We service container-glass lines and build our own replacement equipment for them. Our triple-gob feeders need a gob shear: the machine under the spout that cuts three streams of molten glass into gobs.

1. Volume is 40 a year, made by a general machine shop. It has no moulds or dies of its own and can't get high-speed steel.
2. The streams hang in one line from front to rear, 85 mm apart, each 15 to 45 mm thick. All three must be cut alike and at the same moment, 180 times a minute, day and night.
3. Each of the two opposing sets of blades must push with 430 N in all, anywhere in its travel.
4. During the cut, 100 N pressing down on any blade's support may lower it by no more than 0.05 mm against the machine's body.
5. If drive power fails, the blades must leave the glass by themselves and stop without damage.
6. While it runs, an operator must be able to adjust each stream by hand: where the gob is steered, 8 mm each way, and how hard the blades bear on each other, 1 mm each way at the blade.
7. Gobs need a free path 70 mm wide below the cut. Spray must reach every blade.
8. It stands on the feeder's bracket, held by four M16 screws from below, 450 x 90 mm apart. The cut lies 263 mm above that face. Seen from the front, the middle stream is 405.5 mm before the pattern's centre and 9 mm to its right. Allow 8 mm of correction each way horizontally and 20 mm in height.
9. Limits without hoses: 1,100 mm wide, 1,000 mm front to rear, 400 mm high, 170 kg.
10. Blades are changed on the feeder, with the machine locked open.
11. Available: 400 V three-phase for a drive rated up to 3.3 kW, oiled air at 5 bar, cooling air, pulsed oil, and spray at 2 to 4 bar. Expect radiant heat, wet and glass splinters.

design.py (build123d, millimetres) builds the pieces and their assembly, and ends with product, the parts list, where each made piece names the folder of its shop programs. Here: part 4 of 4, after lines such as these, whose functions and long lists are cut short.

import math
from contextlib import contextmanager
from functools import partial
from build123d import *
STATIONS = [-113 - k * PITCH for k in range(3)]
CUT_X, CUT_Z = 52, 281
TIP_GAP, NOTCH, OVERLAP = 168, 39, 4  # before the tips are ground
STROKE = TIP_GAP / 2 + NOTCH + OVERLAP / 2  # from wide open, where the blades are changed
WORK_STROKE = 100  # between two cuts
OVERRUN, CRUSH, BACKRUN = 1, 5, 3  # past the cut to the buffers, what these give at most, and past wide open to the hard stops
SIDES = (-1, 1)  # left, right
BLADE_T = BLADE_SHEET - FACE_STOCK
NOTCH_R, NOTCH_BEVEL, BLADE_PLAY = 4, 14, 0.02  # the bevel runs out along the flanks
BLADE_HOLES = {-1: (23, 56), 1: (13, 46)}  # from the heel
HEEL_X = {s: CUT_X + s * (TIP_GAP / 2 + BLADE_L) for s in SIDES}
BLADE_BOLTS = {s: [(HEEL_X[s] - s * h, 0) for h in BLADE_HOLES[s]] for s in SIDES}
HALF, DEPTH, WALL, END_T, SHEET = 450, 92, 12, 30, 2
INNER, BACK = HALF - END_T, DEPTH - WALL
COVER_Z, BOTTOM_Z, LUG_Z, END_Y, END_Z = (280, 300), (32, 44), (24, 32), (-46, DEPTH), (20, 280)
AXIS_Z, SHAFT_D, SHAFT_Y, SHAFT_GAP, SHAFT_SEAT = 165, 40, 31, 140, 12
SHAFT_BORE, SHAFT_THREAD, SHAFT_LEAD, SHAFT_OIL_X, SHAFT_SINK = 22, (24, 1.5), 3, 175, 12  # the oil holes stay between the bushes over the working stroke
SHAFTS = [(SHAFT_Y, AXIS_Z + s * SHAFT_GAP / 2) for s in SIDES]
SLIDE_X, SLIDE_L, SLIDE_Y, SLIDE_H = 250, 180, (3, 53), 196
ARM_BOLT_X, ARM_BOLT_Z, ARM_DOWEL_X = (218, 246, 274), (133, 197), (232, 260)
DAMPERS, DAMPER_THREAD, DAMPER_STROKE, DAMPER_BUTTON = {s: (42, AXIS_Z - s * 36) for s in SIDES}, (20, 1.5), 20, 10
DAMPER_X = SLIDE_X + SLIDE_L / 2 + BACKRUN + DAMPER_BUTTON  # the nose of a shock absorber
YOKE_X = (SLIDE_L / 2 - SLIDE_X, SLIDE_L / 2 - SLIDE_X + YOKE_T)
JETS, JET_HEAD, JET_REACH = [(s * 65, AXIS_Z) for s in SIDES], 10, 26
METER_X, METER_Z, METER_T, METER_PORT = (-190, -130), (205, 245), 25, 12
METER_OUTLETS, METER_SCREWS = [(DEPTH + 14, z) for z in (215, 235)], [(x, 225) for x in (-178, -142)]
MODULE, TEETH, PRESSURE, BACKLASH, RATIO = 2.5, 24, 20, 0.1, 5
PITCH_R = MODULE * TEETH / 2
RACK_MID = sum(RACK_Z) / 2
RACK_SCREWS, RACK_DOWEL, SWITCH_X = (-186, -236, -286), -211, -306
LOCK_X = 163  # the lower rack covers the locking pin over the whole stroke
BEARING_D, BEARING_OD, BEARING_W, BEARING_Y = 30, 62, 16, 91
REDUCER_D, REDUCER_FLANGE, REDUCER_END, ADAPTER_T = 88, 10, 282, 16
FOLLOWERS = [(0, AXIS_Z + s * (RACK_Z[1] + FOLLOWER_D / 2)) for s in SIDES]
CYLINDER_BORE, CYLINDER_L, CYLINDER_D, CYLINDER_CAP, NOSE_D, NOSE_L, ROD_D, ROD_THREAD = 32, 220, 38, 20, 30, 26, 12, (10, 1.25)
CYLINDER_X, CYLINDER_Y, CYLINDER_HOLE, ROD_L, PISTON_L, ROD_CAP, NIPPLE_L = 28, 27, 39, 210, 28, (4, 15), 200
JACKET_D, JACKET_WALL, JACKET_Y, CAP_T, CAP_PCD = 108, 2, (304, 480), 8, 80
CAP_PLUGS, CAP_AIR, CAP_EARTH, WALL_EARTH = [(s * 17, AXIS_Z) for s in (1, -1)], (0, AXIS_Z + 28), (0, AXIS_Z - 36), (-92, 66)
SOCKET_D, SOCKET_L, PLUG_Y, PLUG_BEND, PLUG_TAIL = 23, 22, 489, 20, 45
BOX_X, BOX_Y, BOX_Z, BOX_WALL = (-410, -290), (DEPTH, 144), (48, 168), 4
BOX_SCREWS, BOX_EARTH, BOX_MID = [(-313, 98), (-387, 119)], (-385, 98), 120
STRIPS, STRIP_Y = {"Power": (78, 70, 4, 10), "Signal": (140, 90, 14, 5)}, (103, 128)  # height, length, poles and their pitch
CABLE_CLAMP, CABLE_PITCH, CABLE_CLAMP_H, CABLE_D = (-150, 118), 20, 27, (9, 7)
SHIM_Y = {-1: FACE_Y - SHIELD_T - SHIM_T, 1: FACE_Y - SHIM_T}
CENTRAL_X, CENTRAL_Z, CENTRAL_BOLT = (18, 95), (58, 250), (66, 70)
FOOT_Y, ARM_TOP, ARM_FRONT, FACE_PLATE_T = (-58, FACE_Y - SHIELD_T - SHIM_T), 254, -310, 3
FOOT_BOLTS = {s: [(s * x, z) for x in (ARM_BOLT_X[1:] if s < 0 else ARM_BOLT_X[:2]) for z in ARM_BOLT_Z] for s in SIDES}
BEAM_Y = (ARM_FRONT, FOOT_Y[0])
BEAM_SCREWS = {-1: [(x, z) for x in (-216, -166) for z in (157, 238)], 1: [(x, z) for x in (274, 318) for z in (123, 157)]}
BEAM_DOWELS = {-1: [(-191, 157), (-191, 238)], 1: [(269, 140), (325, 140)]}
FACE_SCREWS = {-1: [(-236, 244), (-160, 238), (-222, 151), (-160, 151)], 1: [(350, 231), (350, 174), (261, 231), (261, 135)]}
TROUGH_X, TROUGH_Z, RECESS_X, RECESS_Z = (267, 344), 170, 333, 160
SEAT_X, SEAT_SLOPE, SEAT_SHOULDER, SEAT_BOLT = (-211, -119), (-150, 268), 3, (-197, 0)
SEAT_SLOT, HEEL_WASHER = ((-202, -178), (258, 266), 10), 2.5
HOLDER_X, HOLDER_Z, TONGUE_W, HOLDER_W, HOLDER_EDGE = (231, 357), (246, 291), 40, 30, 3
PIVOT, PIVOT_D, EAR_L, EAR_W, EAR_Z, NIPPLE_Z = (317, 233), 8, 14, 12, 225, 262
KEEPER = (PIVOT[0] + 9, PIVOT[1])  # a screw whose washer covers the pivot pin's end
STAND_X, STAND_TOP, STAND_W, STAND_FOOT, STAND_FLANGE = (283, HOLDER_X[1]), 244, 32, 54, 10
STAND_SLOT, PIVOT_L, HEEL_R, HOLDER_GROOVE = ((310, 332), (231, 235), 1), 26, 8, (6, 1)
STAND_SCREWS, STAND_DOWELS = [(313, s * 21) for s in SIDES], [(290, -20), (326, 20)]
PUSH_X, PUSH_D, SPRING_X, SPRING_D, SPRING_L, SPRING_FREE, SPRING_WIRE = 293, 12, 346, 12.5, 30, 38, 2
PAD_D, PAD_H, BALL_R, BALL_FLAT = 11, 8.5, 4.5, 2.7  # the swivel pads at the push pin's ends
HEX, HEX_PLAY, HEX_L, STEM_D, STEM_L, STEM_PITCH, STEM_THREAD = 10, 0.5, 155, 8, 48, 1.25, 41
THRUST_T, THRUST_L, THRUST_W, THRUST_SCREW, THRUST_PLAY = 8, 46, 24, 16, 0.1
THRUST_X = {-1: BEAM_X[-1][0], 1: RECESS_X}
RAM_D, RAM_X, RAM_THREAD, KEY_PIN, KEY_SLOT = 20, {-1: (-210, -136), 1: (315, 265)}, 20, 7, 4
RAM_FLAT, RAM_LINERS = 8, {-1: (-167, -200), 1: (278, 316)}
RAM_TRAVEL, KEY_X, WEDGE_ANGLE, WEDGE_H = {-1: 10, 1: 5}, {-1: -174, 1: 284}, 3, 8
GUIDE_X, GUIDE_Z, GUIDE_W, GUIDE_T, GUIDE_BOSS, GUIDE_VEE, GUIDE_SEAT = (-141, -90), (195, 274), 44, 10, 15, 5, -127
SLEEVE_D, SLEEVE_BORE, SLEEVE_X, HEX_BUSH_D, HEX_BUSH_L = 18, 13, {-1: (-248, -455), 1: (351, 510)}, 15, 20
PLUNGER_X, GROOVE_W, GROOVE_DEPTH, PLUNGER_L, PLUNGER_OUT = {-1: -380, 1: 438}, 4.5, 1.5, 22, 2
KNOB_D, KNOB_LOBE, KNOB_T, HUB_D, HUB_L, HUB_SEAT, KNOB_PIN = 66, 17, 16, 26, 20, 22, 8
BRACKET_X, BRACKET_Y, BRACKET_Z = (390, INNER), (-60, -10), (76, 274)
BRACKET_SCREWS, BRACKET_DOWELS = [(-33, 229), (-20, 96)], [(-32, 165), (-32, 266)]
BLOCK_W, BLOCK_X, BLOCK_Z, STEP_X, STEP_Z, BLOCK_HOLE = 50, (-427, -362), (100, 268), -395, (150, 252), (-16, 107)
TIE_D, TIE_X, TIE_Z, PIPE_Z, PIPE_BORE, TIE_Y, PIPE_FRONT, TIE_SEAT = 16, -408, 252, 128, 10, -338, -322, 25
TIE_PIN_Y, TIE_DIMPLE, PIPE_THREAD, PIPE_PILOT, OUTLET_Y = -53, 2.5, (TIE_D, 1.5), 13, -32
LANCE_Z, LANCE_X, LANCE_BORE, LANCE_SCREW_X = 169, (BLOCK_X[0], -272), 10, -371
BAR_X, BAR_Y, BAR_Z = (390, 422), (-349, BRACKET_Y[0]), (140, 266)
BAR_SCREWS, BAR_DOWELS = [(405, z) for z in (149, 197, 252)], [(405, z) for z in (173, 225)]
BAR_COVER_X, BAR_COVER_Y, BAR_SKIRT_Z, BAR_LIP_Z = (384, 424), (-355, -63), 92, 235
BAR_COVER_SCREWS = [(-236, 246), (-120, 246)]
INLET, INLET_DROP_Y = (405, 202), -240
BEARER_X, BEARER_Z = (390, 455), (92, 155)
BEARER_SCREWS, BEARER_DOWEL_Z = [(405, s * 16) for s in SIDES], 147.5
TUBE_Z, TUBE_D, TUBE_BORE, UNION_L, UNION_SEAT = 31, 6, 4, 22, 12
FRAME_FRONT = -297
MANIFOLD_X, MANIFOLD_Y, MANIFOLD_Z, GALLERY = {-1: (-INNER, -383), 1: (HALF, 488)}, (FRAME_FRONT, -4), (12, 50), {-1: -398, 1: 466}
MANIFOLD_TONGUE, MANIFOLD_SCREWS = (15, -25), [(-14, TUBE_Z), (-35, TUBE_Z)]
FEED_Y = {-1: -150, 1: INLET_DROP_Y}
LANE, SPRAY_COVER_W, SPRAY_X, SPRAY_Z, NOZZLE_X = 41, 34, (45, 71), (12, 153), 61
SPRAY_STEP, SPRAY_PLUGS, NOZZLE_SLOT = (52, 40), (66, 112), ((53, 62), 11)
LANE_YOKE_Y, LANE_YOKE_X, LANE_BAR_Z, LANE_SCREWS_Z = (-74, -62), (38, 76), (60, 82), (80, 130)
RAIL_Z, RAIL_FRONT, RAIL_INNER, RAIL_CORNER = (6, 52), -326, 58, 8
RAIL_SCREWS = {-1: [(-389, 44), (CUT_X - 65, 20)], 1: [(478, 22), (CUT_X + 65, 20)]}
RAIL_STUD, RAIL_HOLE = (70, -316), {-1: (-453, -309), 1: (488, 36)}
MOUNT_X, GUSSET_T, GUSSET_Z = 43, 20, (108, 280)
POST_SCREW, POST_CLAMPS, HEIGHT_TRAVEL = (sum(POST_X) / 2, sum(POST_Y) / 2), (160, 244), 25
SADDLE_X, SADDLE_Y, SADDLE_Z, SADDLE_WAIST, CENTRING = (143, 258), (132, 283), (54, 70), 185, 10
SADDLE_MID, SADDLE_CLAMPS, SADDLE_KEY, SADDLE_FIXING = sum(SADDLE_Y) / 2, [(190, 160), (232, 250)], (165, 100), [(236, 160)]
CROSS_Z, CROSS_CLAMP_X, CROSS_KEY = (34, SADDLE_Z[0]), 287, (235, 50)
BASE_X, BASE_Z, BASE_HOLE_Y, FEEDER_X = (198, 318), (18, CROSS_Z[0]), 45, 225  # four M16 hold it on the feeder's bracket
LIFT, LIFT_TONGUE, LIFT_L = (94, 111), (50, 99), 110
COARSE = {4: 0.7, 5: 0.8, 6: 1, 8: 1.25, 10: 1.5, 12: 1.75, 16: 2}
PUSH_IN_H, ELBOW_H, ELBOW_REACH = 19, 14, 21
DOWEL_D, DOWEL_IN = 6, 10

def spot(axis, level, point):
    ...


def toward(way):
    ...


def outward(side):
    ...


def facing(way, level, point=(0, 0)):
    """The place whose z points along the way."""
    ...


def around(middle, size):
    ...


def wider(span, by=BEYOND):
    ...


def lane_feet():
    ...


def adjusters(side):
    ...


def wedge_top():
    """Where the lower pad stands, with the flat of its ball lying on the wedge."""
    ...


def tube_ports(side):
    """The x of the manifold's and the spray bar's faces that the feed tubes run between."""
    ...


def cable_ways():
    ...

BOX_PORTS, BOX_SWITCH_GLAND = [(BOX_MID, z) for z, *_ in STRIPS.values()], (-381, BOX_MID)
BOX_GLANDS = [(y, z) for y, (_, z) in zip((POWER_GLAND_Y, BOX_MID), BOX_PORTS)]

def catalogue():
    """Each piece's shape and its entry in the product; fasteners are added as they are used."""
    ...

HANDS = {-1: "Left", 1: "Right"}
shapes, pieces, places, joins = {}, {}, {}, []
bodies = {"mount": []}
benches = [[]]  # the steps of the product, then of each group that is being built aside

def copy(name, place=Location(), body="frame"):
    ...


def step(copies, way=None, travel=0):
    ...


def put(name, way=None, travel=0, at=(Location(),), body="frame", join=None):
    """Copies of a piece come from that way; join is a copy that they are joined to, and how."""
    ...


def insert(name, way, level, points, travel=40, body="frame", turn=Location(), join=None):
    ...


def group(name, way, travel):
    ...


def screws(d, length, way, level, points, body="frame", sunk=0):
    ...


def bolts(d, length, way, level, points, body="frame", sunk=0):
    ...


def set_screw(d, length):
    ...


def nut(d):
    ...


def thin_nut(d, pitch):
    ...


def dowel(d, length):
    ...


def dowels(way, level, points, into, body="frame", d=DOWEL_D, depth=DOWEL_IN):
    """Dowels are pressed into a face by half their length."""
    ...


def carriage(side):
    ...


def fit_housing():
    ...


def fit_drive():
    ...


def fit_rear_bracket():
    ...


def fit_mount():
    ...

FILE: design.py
def fit_shields_and_brackets():
    for side, hand in HANDS.items():
        layers = [(f"{hand} sliding shield", Location()), ("Shield shim", Pos(side * ARM_BOLT_X[1], SHIM_Y[side]))]
        for name, place in layers[::-side]:
            put(name, "-y", 25, place, carriage(side))
    with group("left bracket", "-y", 60):
        put("Left bracket")
        insert("Push-in elbow", "-z", BRACKET_Z[0], [(TIE_X, OUTLET_Y)], turn=Rot(Z=90))
    with group("right bar", "-y", 60):
        bar = put("Right bar")
        dowels("+y", BAR_Y[1], BAR_DOWELS, bar)
        dowels("+x", BAR_X[1], [(y, BEARER_DOWEL_Z) for y in STATIONS], bar)
        put("Right bracket", "+y", 20)
        screws(8, 35, "+y", BRACKET_Y[1], BAR_SCREWS, sunk=30)
        insert("Right inlet", "-y", BAR_Y[0], [INLET])
        insert("Push-in fitting", "-z", BAR_Z[0], [(INLET[0], INLET_DROP_Y)])
    for side, hand in HANDS.items():
        insert(dowel(DOWEL_D, 3 * DOWEL_IN), outward(-side), side * (INNER + DOWEL_IN), BRACKET_DOWELS, 45, join=(f"{hand} bracket-1", "press"))
        bolts(8, 50, outward(-side), side * BRACKET_X[0], BRACKET_SCREWS)


def fit_arm(side):
    hand, body, out = HANDS[side], carriage(side), outward(side)
    with group(f"{hand.lower()} arm", "-y", 30):
        beam = put(f"{hand} beam", body=body)
        for x in RAM_LINERS[side]:
            insert("Ram bush", out, x, adjusters(side), 85, body, join=(beam, "press"))
        if side > 0:
            insert("Pin bush", "+z", TROUGH_Z, [(PUSH_X, y) for y in STATIONS], 20, body, join=(beam, "press"))
            dowels("+z", TROUGH_Z, [(x, y + v) for y in STATIONS for x, v in STAND_DOWELS], beam, body)
        dowels("+y", BEAM_Y[1], BEAM_DOWELS[side], beam, body, 8, 12)
        put(f"{hand} arm foot", "+y", 20, body=body)
        screws(8, 35, "+y", FOOT_Y[1], BEAM_SCREWS[side], body, sunk=30)
        put(f"{hand} face plate", "-y", 10, body=body)
        screws(6, 12, "-y", ARM_FRONT - FACE_PLATE_T, FACE_SCREWS[side], body)
    screws(10, 45, "-y", FOOT_Y[0], FOOT_BOLTS[side], body, sunk=29)
    for k, (y, z) in enumerate(adjusters(side), 1):
        what, spindle = ("guide" if side < 0 else "tension"), facing(out, THRUST_X[side] + side * THRUST_T, (y, z))
        with group(f"{what} spindle {k}", out, 110):
            named["spindle", side, k] = put("Spindle", at=spindle, body=f"{what} spindle {k}")
            put("Thrust plate", outward(-side), 60, facing(out, THRUST_X[side], (y, z)), body)
            for n in (1, 2):  # jammed against each other
                put(thin_nut(STEM_D, STEM_PITCH), outward(-side), 45, spindle * Pos(Z=-THRUST_T - THRUST_PLAY - n * STEM_D / 2), f"{what} spindle {k}")
            named["ram", side, k] = insert("Guide ram" if side < 0 else "Wedge ram", outward(-side), RAM_X[side][0], [(y, z)], 40, f"{what} ram {k}")
        screws(5, 16, out, THRUST_X[side] + side * THRUST_T, [(y + s * THRUST_SCREW, z) for s in SIDES], body)
        named["key", side, k] = insert(f"{hand} key screw", "+z" if side < 0 else "-z", z - side * (RAM_D / 2 - KEY_SLOT + 0.3), [(KEY_X[side], y)], 40, body)
    for k, y in enumerate(STATIONS, 1):
        (fit_upper_blade if side < 0 else fit_lower_blade)(k, y)


def fit_upper_blade(k, y):
    body = carriage(-1)
    put("Drop guide", "+x", 20, Pos(Y=y), f"guide ram {k}")
    screws(10, 25, "+x", GUIDE_X[1], [adjusters(-1)[k - 1]], f"guide ram {k}", sunk=GUIDE_X[1] - GUIDE_SEAT)
    put("Blade seat", "+z", 20, Pos(Y=y), body)
    insert("Heel washer", "+z", CUT_Z + SEAT_SHOULDER, [(SEAT_BOLT[0], y)], body=body)
    bolts(10, 50, "+z", CUT_Z + SEAT_SHOULDER + HEEL_WASHER, [(SEAT_BOLT[0], y)], body)
    put("Upper blade", "+z", 10, Pos(HEEL_X[-1], y, CUT_Z), body)
    bolts(10, 20, "+z", CUT_Z + BLADE_T, [(x, y) for x, _ in BLADE_BOLTS[-1]], body)


def fit_lower_blade(k, y):
    body, holder, under = carriage(1), f"holder {k}", CUT_Z - BLADE_PLAY
    pin = f"push pin {k}"
    with group(pin, "+z", 120):
        insert("Push pin", "+z", wedge_top() + PAD_H, [(PUSH_X, y)], body=pin)
        for way, end, z, tilt in (("+z", "-z", wedge_top(), WEDGE_ANGLE), ("-z", "+z", HOLDER_Z[0], 0)):
            flat = facing(way, z, (PUSH_X, y))
            named["ball", way, k] = step([copy("Swivel pad", flat, pin), copy("Pad ball", flat * Pos(Z=BALL_FLAT) * Rot(Y=tilt), pin)], end, 15)[1]
    with group(holder, "+z", 80):
        stand = put("Holder stand", at=Pos(Y=y), body=body)
        insert("Pin bush", "+z", STAND_TOP, [(PUSH_X, y)], 20, body, join=(stand, "press"))
        insert("Holder spring", "+z", HOLDER_Z[0] - SPRING_L, [(SPRING_X, y)], body=body)
        with group(f"lower blade {k}", "+z", 40):
            put("Blade holder", at=Pos(Y=y), body=holder)
            put("Lower blade", "-z", 20, Pos(HEEL_X[1], y, under) * Rot(Z=180), holder)
            bolts(10, 16, "-z", under - BLADE_T, [(x, y) for x, _ in BLADE_BOLTS[1]], holder)
            insert("Grease nipple", "+x", HOLDER_X[1], [(y, NIPPLE_Z)], body=holder)
        insert("Pivot pin", "+y", y + STAND_W / 2 - PIVOT_L, [PIVOT], body=body, join=(stand, "press"))
        insert("Keeper washer", "+y", y + STAND_W / 2, [KEEPER], body=body)
        screws(5, 10, "+y", y + STAND_W / 2 + 1, [KEEPER], body)
    screws(5, 20, "+z", TROUGH_Z + STAND_FLANGE, [(x, y + v) for x, v in STAND_SCREWS], body)


def fit_knob(side, k):
    """A sleeve with its hexagon bush and knob goes into its block, and the plunger into its groove; the sleeve holds the grease for the bush."""
    (y, z), out, body = adjusters(side)[k - 1], outward(side), f"{'guide' if side < 0 else 'tension'} knob {k}"
    start, end = [facing(out, x, (y, z)) for x in SLEEVE_X[side]]
    with group(body, out, 240):
        sleeve = put(f"{HANDS[side]} sleeve", at=start, body=body)
        put("Hexagon bush", outward(-side), 25, start, body, (sleeve, "solder"))  # silver braze, by torch
        put("Knob", out, 30, end, body)
        put("Spring pin", "-y", 32, facing("-y", y, (SLEEVE_X[side][1] - side * KNOB_PIN, z)), body, (sleeve, "press"))
        put("Knob nipple", out, 15, end * Pos(Z=HUB_L + KNOB_T - HUB_SEAT), body)
    way = "+z" if side < 0 else "-z"
    tip = facing(way, z - side * (SLEEVE_D / 2 - GROOVE_DEPTH), (PLUNGER_X[side], y))
    named["brake", side, k] = [step([copy("Plunger", tip), copy("Plunger pin", tip)], way, 45)[1], sleeve]
    if side < 0:  # a set screw and its nut lock the plunger
        put(set_screw(10, 30), way, 20, tip * Pos(Z=PLUNGER_OUT + PLUNGER_L + 30))
        insert(nut(10), way, STEP_Z[1], [(PLUNGER_X[side], y)])


def fit_left_adjusters():
    for k, (y, _) in enumerate(adjusters(-1), 1):
        with group(f"left block {k}", "-x", 170):
            put("Left block", at=Pos(Y=y))
            insert("Lance", "+x", LANCE_X[0], [(y, LANCE_Z)], 70)
            bolts(6, 12, "-z", LANCE_Z - SLEEVE_D / 2 - 12, [(LANCE_SCREW_X, y)])
            insert("Lance head", "+x", LANCE_X[1], [(y, LANCE_Z)])
            insert("Lance elbow", "-x", LANCE_X[0], [(y, LANCE_Z)], turn=Rot(Z=180))
            fit_knob(-1, k)
    put("Tie rod", "-y", 310, facing("+y", TIE_Y, (TIE_X, TIE_Z)))
    insert(dowel(4, 24), "-x", 24 - INNER, [(TIE_PIN_Y, TIE_Z)], 60, join=("Left bracket-1", "press"))
    with group("spray pipe", "-y", 300):
        put("Spray pipe", at=facing("+y", PIPE_FRONT, (TIE_X, PIPE_Z)))
        insert("Left inlet", "-y", PIPE_FRONT, [(TIE_X, PIPE_Z)])
    insert(set_screw(6, 10), "+x", TIE_X + TIE_D / 2 + 10, [(TIE_PIN_Y, PIPE_Z)], 15)
    insert("Locating screw", "-x", TIE_X - TIE_D / 2 + TIE_DIMPLE, [(y, TIE_Z) for y, _ in adjusters(-1)], 20)


def fit_right_adjusters():
    for k, y in enumerate(STATIONS, 1):
        with group(f"right block {k}", "+x", 170):
            put("Right block", at=Pos(Y=y))
            fit_knob(1, k)
        screws(8, 55, "-z", BEARER_Z[0], [(x, y + v) for x, v in BEARER_SCREWS], sunk=9)
    put("Bar cover", "+z", 190)
    screws(5, 10, "+x", BAR_COVER_X[1], BAR_COVER_SCREWS)


def fit_spray_frames():
    tubes = [(y, TUBE_Z) for y in STATIONS]
    with group("spray frames", "-y", 340):
        put("Lane yoke")
        put("Central shield", "+y", 10)
        bolts(8, 25, "-y", LANE_YOKE_Y[0], [CENTRAL_BOLT])
        insert(nut(8), "+y", LANE_YOKE_Y[1] + SHEET, [CENTRAL_BOLT])
        for s, hand in HANDS.items():
            (outer, inner), nozzle = tube_ports(s), CUT_X + s * NOZZLE_X
            with group(f"{hand.lower()} spray bar", "-y", 20):
                put(f"{hand} spray bar")
                put(f"{hand} spray cover", "-y", 230)
                insert("Nozzle", "+z", SPRAY_Z[1] + SHEET, [(nozzle, y) for y in STATIONS])
                insert("Screw plug", "-y", FRAME_FRONT, [(nozzle, z) for z in SPRAY_PLUGS])
                unions = insert("Tube union", outward(s), inner, tubes)
            screws(6, 16, "+y", LANE_YOKE_Y[1], [(lane_feet()[s > 0][0], z) for z in LANE_SCREWS_Z], sunk=7)
            feeds = insert(f"{hand} feed tube", outward(s), inner + s * (UNION_L - UNION_SEAT), tubes)
            with group(f"{hand.lower()} manifold", outward(s), 30):
                put(f"{hand} manifold")
                unions = unions + insert("Tube union", outward(-s), outer, tubes)
                insert("Push-in elbow" if s < 0 else "Push-in fitting", "+z", MANIFOLD_Z[1], [(GALLERY[s], FEED_Y[s])], turn=Rot(Z=90))
                insert("Gallery plug", "-y", FRAME_FRONT + 0.5, [(GALLERY[s], TUBE_Z)])
            joins.extend([feed, union, "crimp"] for feed, union in zip(2 * feeds, unions))  # cutting rings under union nuts
            put(f"{hand} front rail", "-y", 20)
            bolts(6, 12, "-y", FRAME_FRONT - SHEET, RAIL_SCREWS[s])
            stud = [(CUT_X + s * RAIL_STUD[0], RAIL_STUD[1])]
            screws(4, 8, "+z", RAIL_Z[0] + SHEET, stud)
            insert(nut(4), "-z", RAIL_Z[0], stud)
    screws(6, 20, "-z", LUG_Z[0], lane_feet())
    for s in SIDES:
        screws(8, 35, "+x", MANIFOLD_X[s][1], MANIFOLD_SCREWS, sunk=MANIFOLD_X[s][1] - MANIFOLD_X[s][0] - MANIFOLD_TONGUE[0])


def motions():
    """Joints, and how they drive and stop each other."""
    per_degree, along_y, centre = math.radians(PITCH_R), [0, 1, 0], [0, BEARING_Y, AXIS_Z]
    joint = lambda name, kind, on, at, axis, **more: {"name": name, "type": kind, "on": on, "moves": more.pop("moves", name), "at": list(at), "axis": axis, **more}
    couples = [{"follows": "rotor", "drive": "pinion", "ratio": RATIO, "between": ["Reducer input-1", "Reducer output-1"], "unit": True}]
    joints, stops, loops, springs, followers = [], [], [], [], [{"joint": "piston", "between": ["Rod cap-1", "Rod yoke-1"], "toward": -1}]
    # Each slide of the mount is moved by its screw with its clamp bolts eased, and then held by them.
    for name, what, on, moves, at, axis, travel, size, threaded, slotted in (
            ("centring x", "x", "mount", "cross slide", (MOUNT_X + BASE_X[1], SADDLE_MID, sum(CROSS_Z) / 2), [1, 0, 0], CENTRING, 10, "Cross plate-1", "Cross plate-1"),
            ("centring y", "y", "cross slide", "saddle", (MOUNT_X, SADDLE_WAIST, sum(SADDLE_Z) / 2), along_y, CENTRING, 10, "Saddle-1", "Saddle-1"),
            ("height", "height", "saddle", "frame", (*LIFT, SADDLE_Z[1]), [0, 0, 1], HEIGHT_TRAVEL, 12, "Height nut-1", "Mount plate-1")):
        screw, clamps, turn = f"{what} screw", named[f"{what} clamps"], 360 * travel / COARSE[size]
        joints += [joint(name, "slide", on, at, axis, moves=moves, range=[-travel, travel], holds_by=[clamps[0], slotted]), joint(screw, "hinge", on, at, axis, range=[-turn, turn])]
        couples.append({"follows": name, "drive": screw, "ratio": -COARSE[size] / 360, "between": [threaded, named[screw]]})
        stops += [{"joint": name, "at": s * travel, "between": [clamps[s > 0], slotted]} for s in SIDES]
    piston = CYLINDER_X + CYLINDER_CAP - YOKE_X[1] - ROD_CAP[0] - ROD_L
    piston = [piston, piston + CYLINDER_L - 2 * CYLINDER_CAP - PISTON_L]
    joints += [joint("pinion", "hinge", "frame", centre, along_y, range=[-BACKRUN / per_degree, (STROKE + OVERRUN) / per_degree]),
               joint("rotor", "hinge", "frame", centre, along_y),
               joint("piston", "slide", "frame", (CYLINDER_X, CYLINDER_Y, AXIS_Z), [1, 0, 0], range=piston, holds_by="load"),
               joint("locking pin", "slide", "frame", (LOCK_X, BACK, AXIS_Z - RACK_MID), [0, -1, 0], range=[0, 8], holds_by=["Locking pin-1", "Locking plunger-1"])]
    stops += [{"joint": "piston", "at": at, "between": ["Piston rod-1", "Opening cylinder-1"]} for at in piston]
    for n, (s, roller) in enumerate(zip(SIDES, ("upper roller", "lower roller")), 1):
        joints += [joint(carriage(s), "slide", "frame", (s * SLIDE_X, *SHAFTS[0]), [-s, 0, 0], range=[-BACKRUN, STROKE + OVERRUN]),
                   joint(roller, "hinge", "frame", spot("y", BACK, FOLLOWERS[s < 0]), along_y)]
        couples += [{"follows": carriage(s), "drive": "pinion", "ratio": per_degree, "between": [f"Rack-{n}", "Pinion shaft-1"]},
                    {"follows": roller, "drive": carriage(s), "between": [f"Follower ring-{3 - n}", f"Rack-{n}"], "friction": True}]
        rod, (_, button) = f"{HANDS[s].lower()} absorber rod", named["damper", s]
        joints.append(joint(rod, "slide", "frame", (s * DAMPER_X, *DAMPERS[s]), [-s, 0, 0], range=[-BACKRUN, DAMPER_STROKE - BACKRUN], holds_by=named["damper", s]))
        followers.append({"joint": rod, "between": [button, f"Slide-{n}"], "toward": 1})
        stops += [{"joint": rod, "at": -BACKRUN, "between": named["damper", s]}, {"joint": carriage(s), "at": -BACKRUN, "between": [f"Slide-{n}", button]},
                  {"joint": carriage(s), "at": STROKE + OVERRUN, "between": ["Rod yoke-1" if s < 0 else "Slide-2", named["buffer", s]]}]
        for k, (y, z) in enumerate(adjusters(s), 1):
            what, turns = "guide" if s < 0 else "tension", RAM_TRAVEL[s] / STEM_PITCH
            knob, spindle, ram = (f"{what} {part} {k}" for part in ("knob", "spindle", "ram"))
            joints += [joint(knob, "hinge", "frame", (PLUNGER_X[s], y, z), [-s, 0, 0], range=[-360 * turns, 360 * turns], holds_by=named["brake", s, k]),
                       joint(spindle, "slide", knob, (SLEEVE_X[s][0], y, z), [-s, 0, 0]),
                       joint(ram, "slide", carriage(s), (KEY_X[s], y, z), [-s, 0, 0], range=[-RAM_TRAVEL[s], RAM_TRAVEL[s]])]
            loops.append({"between": [spindle, carriage(s)], "at": [THRUST_X[s] + s * THRUST_T / 2, y, z], "axis": [1, 0, 0]})
            couples.append({"follows": ram, "drive": knob, "ratio": -STEM_PITCH / 360, "between": [named["ram", s, k], named["spindle", s, k]]})
            stops += [{"joint": ram, "at": end * RAM_TRAVEL[s], "between": [named["ram", s, k], named["key", s, k]]} for end in SIDES]
    for k, y in enumerate(STATIONS, 1):
        joints += [joint(f"push pin {k}", "slide", carriage(1), (PUSH_X, y, TROUGH_Z), [0, 0, 1], range=[-0.4, 0.4]),
                   joint(f"holder {k}", "hinge", carriage(1), spot("y", y, PIVOT), along_y, range=[-1, 1])]
        followers += [{"joint": f"push pin {k}", "between": [named["ball", "+z", k], f"Wedge ram-{k}"], "toward": -1},
                      {"joint": f"holder {k}", "between": [f"Blade holder-{k}", named["ball", "-z", k]], "toward": -1}]
        springs.append({"copy": f"Holder spring-{k}", "from": [carriage(1), [SPRING_X, y, HOLDER_Z[0] - SPRING_L]], "to": [f"holder {k}", [SPRING_X, y, HOLDER_Z[0]]]})
    return dict(joints=joints, couples=couples, stops=stops, loops=loops, followers=followers, springs=springs)


# Amplifier with its 10 A fuses, controller, safety relay and 24 V supply stand in a remote cabinet. The blades run unguarded behind the feeder's fence;
# its gate and the stop button open the blades and then cut the amplifier.
# 3 x 400 V, 7.5 A, 16 A peak, from the amplifier: power socket, power terminals, 4 x 1.5 mm2 shielded, motor plug; earth to motor, jacket, box and housing.
# 7 V 10 kHz, 70 mA, from the amplifier's feedback input: signal socket, signal terminals, 4 pairs shielded, resolver plug, resolver and thermistor.
# 24 V, 0.2 A, from the controller's input card: signal socket, signal terminals, 3 x 0.34 mm2, home switch. The shields end on the glands.
# Oiled air at 5 bar, from a tank behind a check valve: lid, nipple, opening cylinder, whose 400 N open the blades when torque is lost.
# A pressure switch on that tank, wired to the safety relay, stops the shear under 4 bar.
# Purge air at 0.5 bar, through a regulator from the oiled air ahead of that check valve: elbow, cover, housing, out past the window seals and through the drain. Cooling air: jacket cap, along the motor; and the three lances.
# Oil, in a pulse every minute from the feeder's pump: distributor, both hollow shafts and both jets at the pinion. The cups prime the racks by hand.
# Spray at 2 to 4 bar: inlets, hoses, manifolds, feed tubes, nozzles.
def cables():
    run = lambda d, finish, *points: {"d": d, "finish": finish, "through": [["frame", list(p), list(toward(way))] for p, way in points]}
    tail, low, clamp, middle = PLUG_Y + PLUG_BEND, AXIS_Z - PLUG_TAIL, around(CABLE_CLAMP[0], 34), sum(BOX_X) / 2
    leads = []
    for d, finish, (x, _), way, gland, port, (_, length, *_), beside, under, past in zip(CABLE_D, ("orange rubber", "green rubber"), CAP_PLUGS, cable_ways(), BOX_GLANDS, BOX_PORTS, STRIPS.values(), (-78, -66), (76, 92), (92, 140)):
        leads.append(run(d, finish, ((x, tail, low), "-z"), ((x, tail - low + under, under), "-y"), ((beside, REDUCER_END + 10, way[1]), "-y"), ((beside, way[0] + 50, way[1]), "-y"),
                         ((clamp[1], *way), "-x"), ((clamp[0], *way), "-x"), ((clamp[0] - 50, way[0] + 6, past), "-x"), ((BOX_X[1] + 26, *gland), "-x"), ((middle + length / 2, *gland), "-x")))
        leads.append(run(d, "black rubber", ((middle - length / 2, *port), "-x"), ((BOX_X[0] + 6, *port), "-x")))
    (x, y), z = BOX_SWITCH_GLAND, AXIS_Z + RACK_MID
    leads.append(run(5, "black rubber", ((SWITCH_X, DEPTH + 33, z), "+y"), ((SWITCH_X - 22, DEPTH + 55, z), "-x"), ((x, y, BOX_Z[1] + 24), "-z"), ((x, y, STRIPS["Signal"][0] + 12), "-z")))
    cap, (x, z) = JACKET_Y[1] + CAP_T + 2, WALL_EARTH
    leads.append(run(3, "green-yellow plastic", ((0, cap, CAP_EARTH[1] - 15), "-z"), ((0, cap - 30, 64), "-y"), ((x, REDUCER_END, 99), "-y"), ((x, DEPTH + 20, 99), "-y"), ((x, DEPTH + 2, z + 15), "-z")))
    leads.append(run(3, "green-yellow plastic", ((BOX_EARTH[0] + 15, BOX_Y[0] + BOX_WALL + 2, BOX_EARTH[1]), "+x"), ((middle, STRIP_Y[0] + 10, STRIPS["Power"][0] + 12), "-z")))
    (left, right), (lower, upper), end, jet = wider(METER_X, METER_PORT), METER_OUTLETS, SHAFT_SINK - HALF - 8 - ELBOW_H, DEPTH + JET_HEAD + ELBOW_H
    oil = partial(run, 6, "black plastic")
    leads += [oil(((left, *upper), "-x"), ((end + 25, *upper), "-x"), ((end, upper[0] - 25, SHAFTS[1][1]), "-y"), ((end, SHAFT_Y + ELBOW_REACH, SHAFTS[1][1]), "-y")),
              oil(((left, *lower), "-x"), ((SWITCH_X, lower[0], lower[1] + 8), "-x"), ((end + 25, *lower), "-x"), ((end, lower[0] - 25, lower[1] - 10), "-y"), ((end, SHAFT_Y, SHAFTS[0][1] + ELBOW_REACH), "-z")),
              oil(((right, *lower), "+x"), ((JETS[0][0], jet, AXIS_Z + ELBOW_REACH), "-z")),
              oil(((right, *upper), "+x"), ((20, jet, upper[1]), "+x"), ((JETS[1][0], jet, AXIS_Z + ELBOW_REACH), "-z"))]
    return leads + [run(6, "black plastic", ((TIE_X, OUTLET_Y - ELBOW_REACH, BRACKET_Z[0] - ELBOW_H), "-y"), ((GALLERY[-1], FEED_Y[-1] + ELBOW_REACH, MANIFOLD_Z[1] + ELBOW_H), "-y")),
                    run(6, "black plastic", ((INLET[0], INLET_DROP_Y, BAR_Z[0] - PUSH_IN_H), "-z"), ((GALLERY[1], FEED_Y[1], MANIFOLD_Z[1] + PUSH_IN_H), "-z"))]


def flows():
    """The spray: from each inlet to its hose, and from the hose's other end to the rearmost nozzle."""
    ways = [((TIE_X, PIPE_FRONT - 4, PIPE_Z), (TIE_X, OUTLET_Y, BRACKET_Z[0] - 4)), ((INLET[0], BAR_Y[0] - 4, INLET[1]), (INLET[0], INLET_DROP_Y, BAR_Z[0] - 4))]
    ways += [((GALLERY[s], FEED_Y[s], MANIFOLD_Z[1] + 4), (CUT_X + s * NOZZLE_X, STATIONS[0], SPRAY_Z[1] + 8)) for s in SIDES]
    return [{"of": "water", "bar": 4, "in": list(start), "out": list(end), "bore": 3} for start, end in ways]


named = {}  # copies that joints and stops refer to

if __name__ == "__main__":
    catalogue()
    fit_housing()
    fit_drive()
    fit_rear_bracket()
    fit_mount()
    fit_shields_and_brackets()
    for s in SIDES:
        fit_arm(s)
    fit_left_adjusters()
    fit_right_adjusters()
    fit_spray_frames()

    def copies(name):
        return [place * shapes[name] for place in places[name]]

    assembly = Compound(children=[
        *copies("Bottom plate"),  # Bottom plate
        *copies("Lug plate"),  # Lug plate
        *copies("Cap screw M6x20"),  # Cap screw M6x20
        *copies("Drain fitting"),  # Drain fitting
        *copies("Centre support"),  # Centre support
        *copies("Cap screw M8x35"),  # Cap screw M8x35
        *copies("Dowel 6x20"),  # Dowel 6x20
        *copies("Buffer"),  # Buffer
        *copies("Guide shaft"),  # Guide shaft
        *copies("Shaft plug"),  # Shaft plug
        *copies("Slide"),  # Slide
        *copies("Bronze bush"),  # Bronze bush
        *copies("Wiper"),  # Wiper
        *copies("Dowel 8x26"),  # Dowel 8x26
        *copies("Dowel 8x40"),  # Dowel 8x40
        *copies("Rack"),  # Rack
        *copies("Cap screw M8x30"),  # Cap screw M8x30
        *copies("Rod yoke"),  # Rod yoke
        *copies("Cap screw M5x16"),  # Cap screw M5x16
        *copies("Rear plate"),  # Rear plate
        *copies("Follower stud"),  # Follower stud
        *copies("Follower ring"),  # Follower ring
        *copies("Thin nut M10x1"),  # Thin nut M10x1
        *copies("Cap screw M6x16"),  # Cap screw M6x16
        *copies("Cap screw M6x25"),  # Cap screw M6x25
        *copies("Left end plate"),  # Left end plate
        *copies("Shock absorber"),  # Shock absorber
        *copies("Absorber rod"),  # Absorber rod
        *copies("Absorber nut"),  # Absorber nut
        *copies("Cap screw M6x30"),  # Cap screw M6x30
        *copies("Right end plate"),  # Right end plate
        *copies("Hollow screw"),  # Hollow screw
        *copies("Push-in elbow"),  # Push-in elbow
        *copies("Opening cylinder"),  # Opening cylinder
        *copies("Piston rod"),  # Piston rod
        *copies("Rod cap"),  # Rod cap
        *copies("Breather"),  # Breather
        *copies("Barrel nipple"),  # Barrel nipple
        *copies("Cylinder lid"),  # Cylinder lid
        *copies("Air fitting"),  # Air fitting
        *copies("Cover gasket"),  # Cover gasket
        *copies("Cover"),  # Cover
        *copies("Left oil rail"),  # Left oil rail
        *copies("Right oil rail"),  # Right oil rail
        *copies("Hexagon bolt M12x25"),  # Hexagon bolt M12x25
        *copies("Oil cup"),  # Oil cup
        *copies("Port plate"),  # Port plate
        *copies("Cap screw M5x12"),  # Cap screw M5x12
        *copies("Air elbow"),  # Air elbow
        *copies("Cap screw M10x25"),  # Cap screw M10x25
        *copies("Hexagon bolt M12x35"),  # Hexagon bolt M12x35
        *copies("Hexagon bolt M12x45"),  # Hexagon bolt M12x45
        *copies("Nut M12"),  # Nut M12
        *copies("Front sheet"),  # Front sheet
        *copies("Hexagon bolt M8x16"),  # Hexagon bolt M8x16
        *copies("Hexagon bolt M6x12"),  # Hexagon bolt M6x12
        *copies("Left window seal"),  # Left window seal
        *copies("Right window seal"),  # Right window seal
        *copies("Oil jet"),  # Oil jet
        *copies("Cartridge"),  # Cartridge
        *copies("Shaft seal"),  # Shaft seal
        *copies("Bearing inner ring"),  # Bearing inner ring
        *copies("Bearing outer ring"),  # Bearing outer ring
        *copies("Pinion shaft"),  # Pinion shaft
        *copies("Slotted nut"),  # Slotted nut
        *copies("Key"),  # Key
        *copies("Coupling housing"),  # Coupling housing
        *copies("Cap screw M8x60"),  # Cap screw M8x60
        *copies("Coupling"),  # Coupling
        *copies("Reducer"),  # Reducer
        *copies("Reducer output"),  # Reducer output
        *copies("Reducer input"),  # Reducer input
        *copies("Screw plug"),  # Screw plug
        *copies("Servo motor"),  # Servo motor
        *copies("Motor shaft"),  # Motor shaft
        *copies("Cap screw M8x25"),  # Cap screw M8x25
        *copies("Jacket"),  # Jacket
        *copies("Jacket cap"),  # Jacket cap
        *copies("Earth terminal"),  # Earth terminal
        *copies("Toothed washer"),  # Toothed washer
        *copies("Earth screw M5x8"),  # Earth screw M5x8
        *copies("Motor plug"),  # Motor plug
        *copies("Resolver plug"),  # Resolver plug
        *copies("Oil distributor"),  # Oil distributor
        *copies("Cap screw M5x35"),  # Cap screw M5x35
        *copies("Home switch"),  # Home switch
        *copies("Thin nut M12x1"),  # Thin nut M12x1
        *copies("Locking plunger"),  # Locking plunger
        *copies("Locking pin"),  # Locking pin
        *copies("Thin nut M16x1.5"),  # Thin nut M16x1.5
        *copies("Junction box"),  # Junction box
        *copies("Power terminal strip"),  # Power terminal strip
        *copies("Signal terminal strip"),  # Signal terminal strip
        *copies("Cap screw M4x12"),  # Cap screw M4x12
        *copies("Cable gland"),  # Cable gland
        *copies("Power socket"),  # Power socket
        *copies("Signal socket"),  # Signal socket
        *copies("Earth screw M5x16"),  # Earth screw M5x16
        *copies("Box lid"),  # Box lid
        *copies("Cable clamp"),  # Cable clamp
        *copies("Cap screw M6x35"),  # Cap screw M6x35
        *copies("Left rear clamp"),  # Left rear clamp
        *copies("Cross rod"),  # Cross rod
        *copies("Right rear clamp"),  # Right rear clamp
        *copies("Bridge"),  # Bridge
        *copies("Gusset"),  # Gusset
        *copies("Post"),  # Post
        *copies("Guide key 50"),  # Guide key 50
        *copies("Cap screw M10x45"),  # Cap screw M10x45
        *copies("Cap screw M10x35"),  # Cap screw M10x35
        *copies("Setting lug"),  # Setting lug
        *copies("Hexagon bolt M5x12"),  # Hexagon bolt M5x12
        *copies("Cap screw M8x50"),  # Cap screw M8x50
        *copies("Jack screw"),  # Jack screw
        *copies("Nut M10"),  # Nut M10
        *copies("Cross plate"),  # Cross plate
        *copies("Guide key 100"),  # Guide key 100
        *copies("Base plate"),  # Base plate
        *copies("Washer M12"),  # Washer M12
        *copies("Disc springs M12"),  # Disc springs M12
        *copies("Hexagon bolt M12x40"),  # Hexagon bolt M12x40
        *copies("Saddle"),  # Saddle
        *copies("Mount plate"),  # Mount plate
        *copies("Mount rib"),  # Mount rib
        *copies("Centring lug"),  # Centring lug
        *copies("Hexagon bolt M10x60"),  # Hexagon bolt M10x60
        *copies("Thin nut M10"),  # Thin nut M10
        *copies("Hexagon bolt M12x110"),  # Hexagon bolt M12x110
        *copies("Thin nut M12"),  # Thin nut M12
        *copies("Height nut"),  # Height nut
        *copies("Washer M10"),  # Washer M10
        *copies("Disc springs M10"),  # Disc springs M10
        *copies("Hexagon bolt M10x35"),  # Hexagon bolt M10x35
        *copies("Cap screw M8x45"),  # Cap screw M8x45
        *copies("Left sliding shield"),  # Left sliding shield
        *copies("Shield shim"),  # Shield shim
        *copies("Right sliding shield"),  # Right sliding shield
        *copies("Left bracket"),  # Left bracket
        *copies("Right bar"),  # Right bar
        *copies("Right bracket"),  # Right bracket
        *copies("Right inlet"),  # Right inlet
        *copies("Push-in fitting"),  # Push-in fitting
        *copies("Dowel 6x30"),  # Dowel 6x30
        *copies("Hexagon bolt M8x50"),  # Hexagon bolt M8x50
        *copies("Left beam"),  # Left beam
        *copies("Ram bush"),  # Ram bush
        *copies("Dowel 8x24"),  # Dowel 8x24
        *copies("Left arm foot"),  # Left arm foot
        *copies("Left face plate"),  # Left face plate
        *copies("Cap screw M6x12"),  # Cap screw M6x12
        *copies("Spindle"),  # Spindle
        *copies("Thrust plate"),  # Thrust plate
        *copies("Thin nut M8"),  # Thin nut M8
        *copies("Guide ram"),  # Guide ram
        *copies("Left key screw"),  # Left key screw
        *copies("Drop guide"),  # Drop guide
        *copies("Blade seat"),  # Blade seat
        *copies("Heel washer"),  # Heel washer
        *copies("Hexagon bolt M10x50"),  # Hexagon bolt M10x50
        *copies("Upper blade"),  # Upper blade
        *copies("Hexagon bolt M10x20"),  # Hexagon bolt M10x20
        *copies("Right beam"),  # Right beam
        *copies("Pin bush"),  # Pin bush
        *copies("Right arm foot"),  # Right arm foot
        *copies("Right face plate"),  # Right face plate
        *copies("Wedge ram"),  # Wedge ram
        *copies("Right key screw"),  # Right key screw
        *copies("Push pin"),  # Push pin
        *copies("Swivel pad"),  # Swivel pad
        *copies("Pad ball"),  # Pad ball
        *copies("Holder stand"),  # Holder stand
        *copies("Holder spring"),  # Holder spring
        *copies("Blade holder"),  # Blade holder
        *copies("Lower blade"),  # Lower blade
        *copies("Hexagon bolt M10x16"),  # Hexagon bolt M10x16
        *copies("Grease nipple"),  # Grease nipple
        *copies("Pivot pin"),  # Pivot pin
        *copies("Keeper washer"),  # Keeper washer
        *copies("Cap screw M5x10"),  # Cap screw M5x10
        *copies("Cap screw M5x20"),  # Cap screw M5x20
        *copies("Left block"),  # Left block
        *copies("Lance"),  # Lance
        *copies("Lance head"),  # Lance head
        *copies("Lance elbow"),  # Lance elbow
        *copies("Left sleeve"),  # Left sleeve
        *copies("Hexagon bush"),  # Hexagon bush
        *copies("Knob"),  # Knob
        *copies("Spring pin"),  # Spring pin
        *copies("Knob nipple"),  # Knob nipple
        *copies("Plunger"),  # Plunger
        *copies("Plunger pin"),  # Plunger pin
        *copies("Set screw M10x30"),  # Set screw M10x30
        *copies("Tie rod"),  # Tie rod
        *copies("Dowel 4x24"),  # Dowel 4x24
        *copies("Spray pipe"),  # Spray pipe
        *copies("Left inlet"),  # Left inlet
        *copies("Set screw M6x10"),  # Set screw M6x10
        *copies("Locating screw"),  # Locating screw
        *copies("Right block"),  # Right block
        *copies("Right sleeve"),  # Right sleeve
        *copies("Cap screw M8x55"),  # Cap screw M8x55
        *copies("Bar cover"),  # Bar cover
        *copies("Lane yoke"),  # Lane yoke
        *copies("Central shield"),  # Central shield
        *copies("Hexagon bolt M8x25"),  # Hexagon bolt M8x25
        *copies("Nut M8"),  # Nut M8
        *copies("Left spray bar"),  # Left spray bar
        *copies("Left spray cover"),  # Left spray cover
        *copies("Nozzle"),  # Nozzle
        *copies("Tube union"),  # Tube union
        *copies("Left feed tube"),  # Left feed tube
        *copies("Left manifold"),  # Left manifold
        *copies("Gallery plug"),  # Gallery plug
        *copies("Left front rail"),  # Left front rail
        *copies("Cap screw M4x8"),  # Cap screw M4x8
        *copies("Nut M4"),  # Nut M4
        *copies("Right spray bar"),  # Right spray bar
        *copies("Right spray cover"),  # Right spray cover
        *copies("Right feed tube"),  # Right feed tube
        *copies("Right manifold"),  # Right manifold
        *copies("Right front rail"),  # Right front rail
    ])

    closed, waiting = [travel / math.radians(PITCH_R) for travel in (STROKE, STROKE - WORK_STROKE)]
    product = {
        "name": "Servo parallel shear for three glass gobs",
        "yearly": 40,
        "pieces": pieces,
        "bodies": bodies,
        "joins": joins,
        **motions(),
        # The working stroke out and back in 0.25 s, 200 times a minute, asks the motor for up to 9.4 N m RMS of its 10.5; the amplifier holds its peak to 22 N m.
        # If torque is lost at full speed, up to 106 J less friction reach the shock absorbers, which take 120, or up to 53 J the buffers, which take 56.
        "drives": [{"joint": "pinion", "by": ["Servo motor-1", "Motor shaft-1"], "rated": 50, "peak": 105, "speed": 3600, "brake": False}],
        "tools": [{"on": blade, "at": [CUT_X + s * (TIP_GAP / 2 + NOTCH), STATIONS[1], CUT_Z], "payload_kg": 0} for s, blade in zip(SIDES, ("Upper blade-2", "Lower blade-2"))],
        "cables": cables(),
        "order": benches[0],
        "stands": False,
        "mounted": ["Base plate-1", "Base plate-2"],
        "show": [{"move": {"guide knob 3": 1440, "tension knob 3": -90}, "seconds": 1.2}, {"move": {"guide knob 3": 0, "tension knob 3": 0}, "seconds": 0.8},
                 *[{"move": {"pinion": angle}, "seconds": 0.7} for angle in (closed, waiting, closed, waiting, closed, 0)]],
        "spec": {"grams": 150000,
                 "volts": 400, "watts": 3300, "flows": flows(),
                 "work": [{"drive": "pinion", "by": "motor", "out": carriage(s), "travel": STROKE, "newtons": 430, "rated": 50000} for s in SIDES],
                 "loads": [{"on": blade, "newtons": 100, "way": [0, 0, -1], "at": [HEEL_X[s] - s * BLADE_HOLES[s][1], STATIONS[2], CUT_Z]} for s, blade in zip(SIDES, ("Blade seat-3", "Blade holder-3"))]},
    }
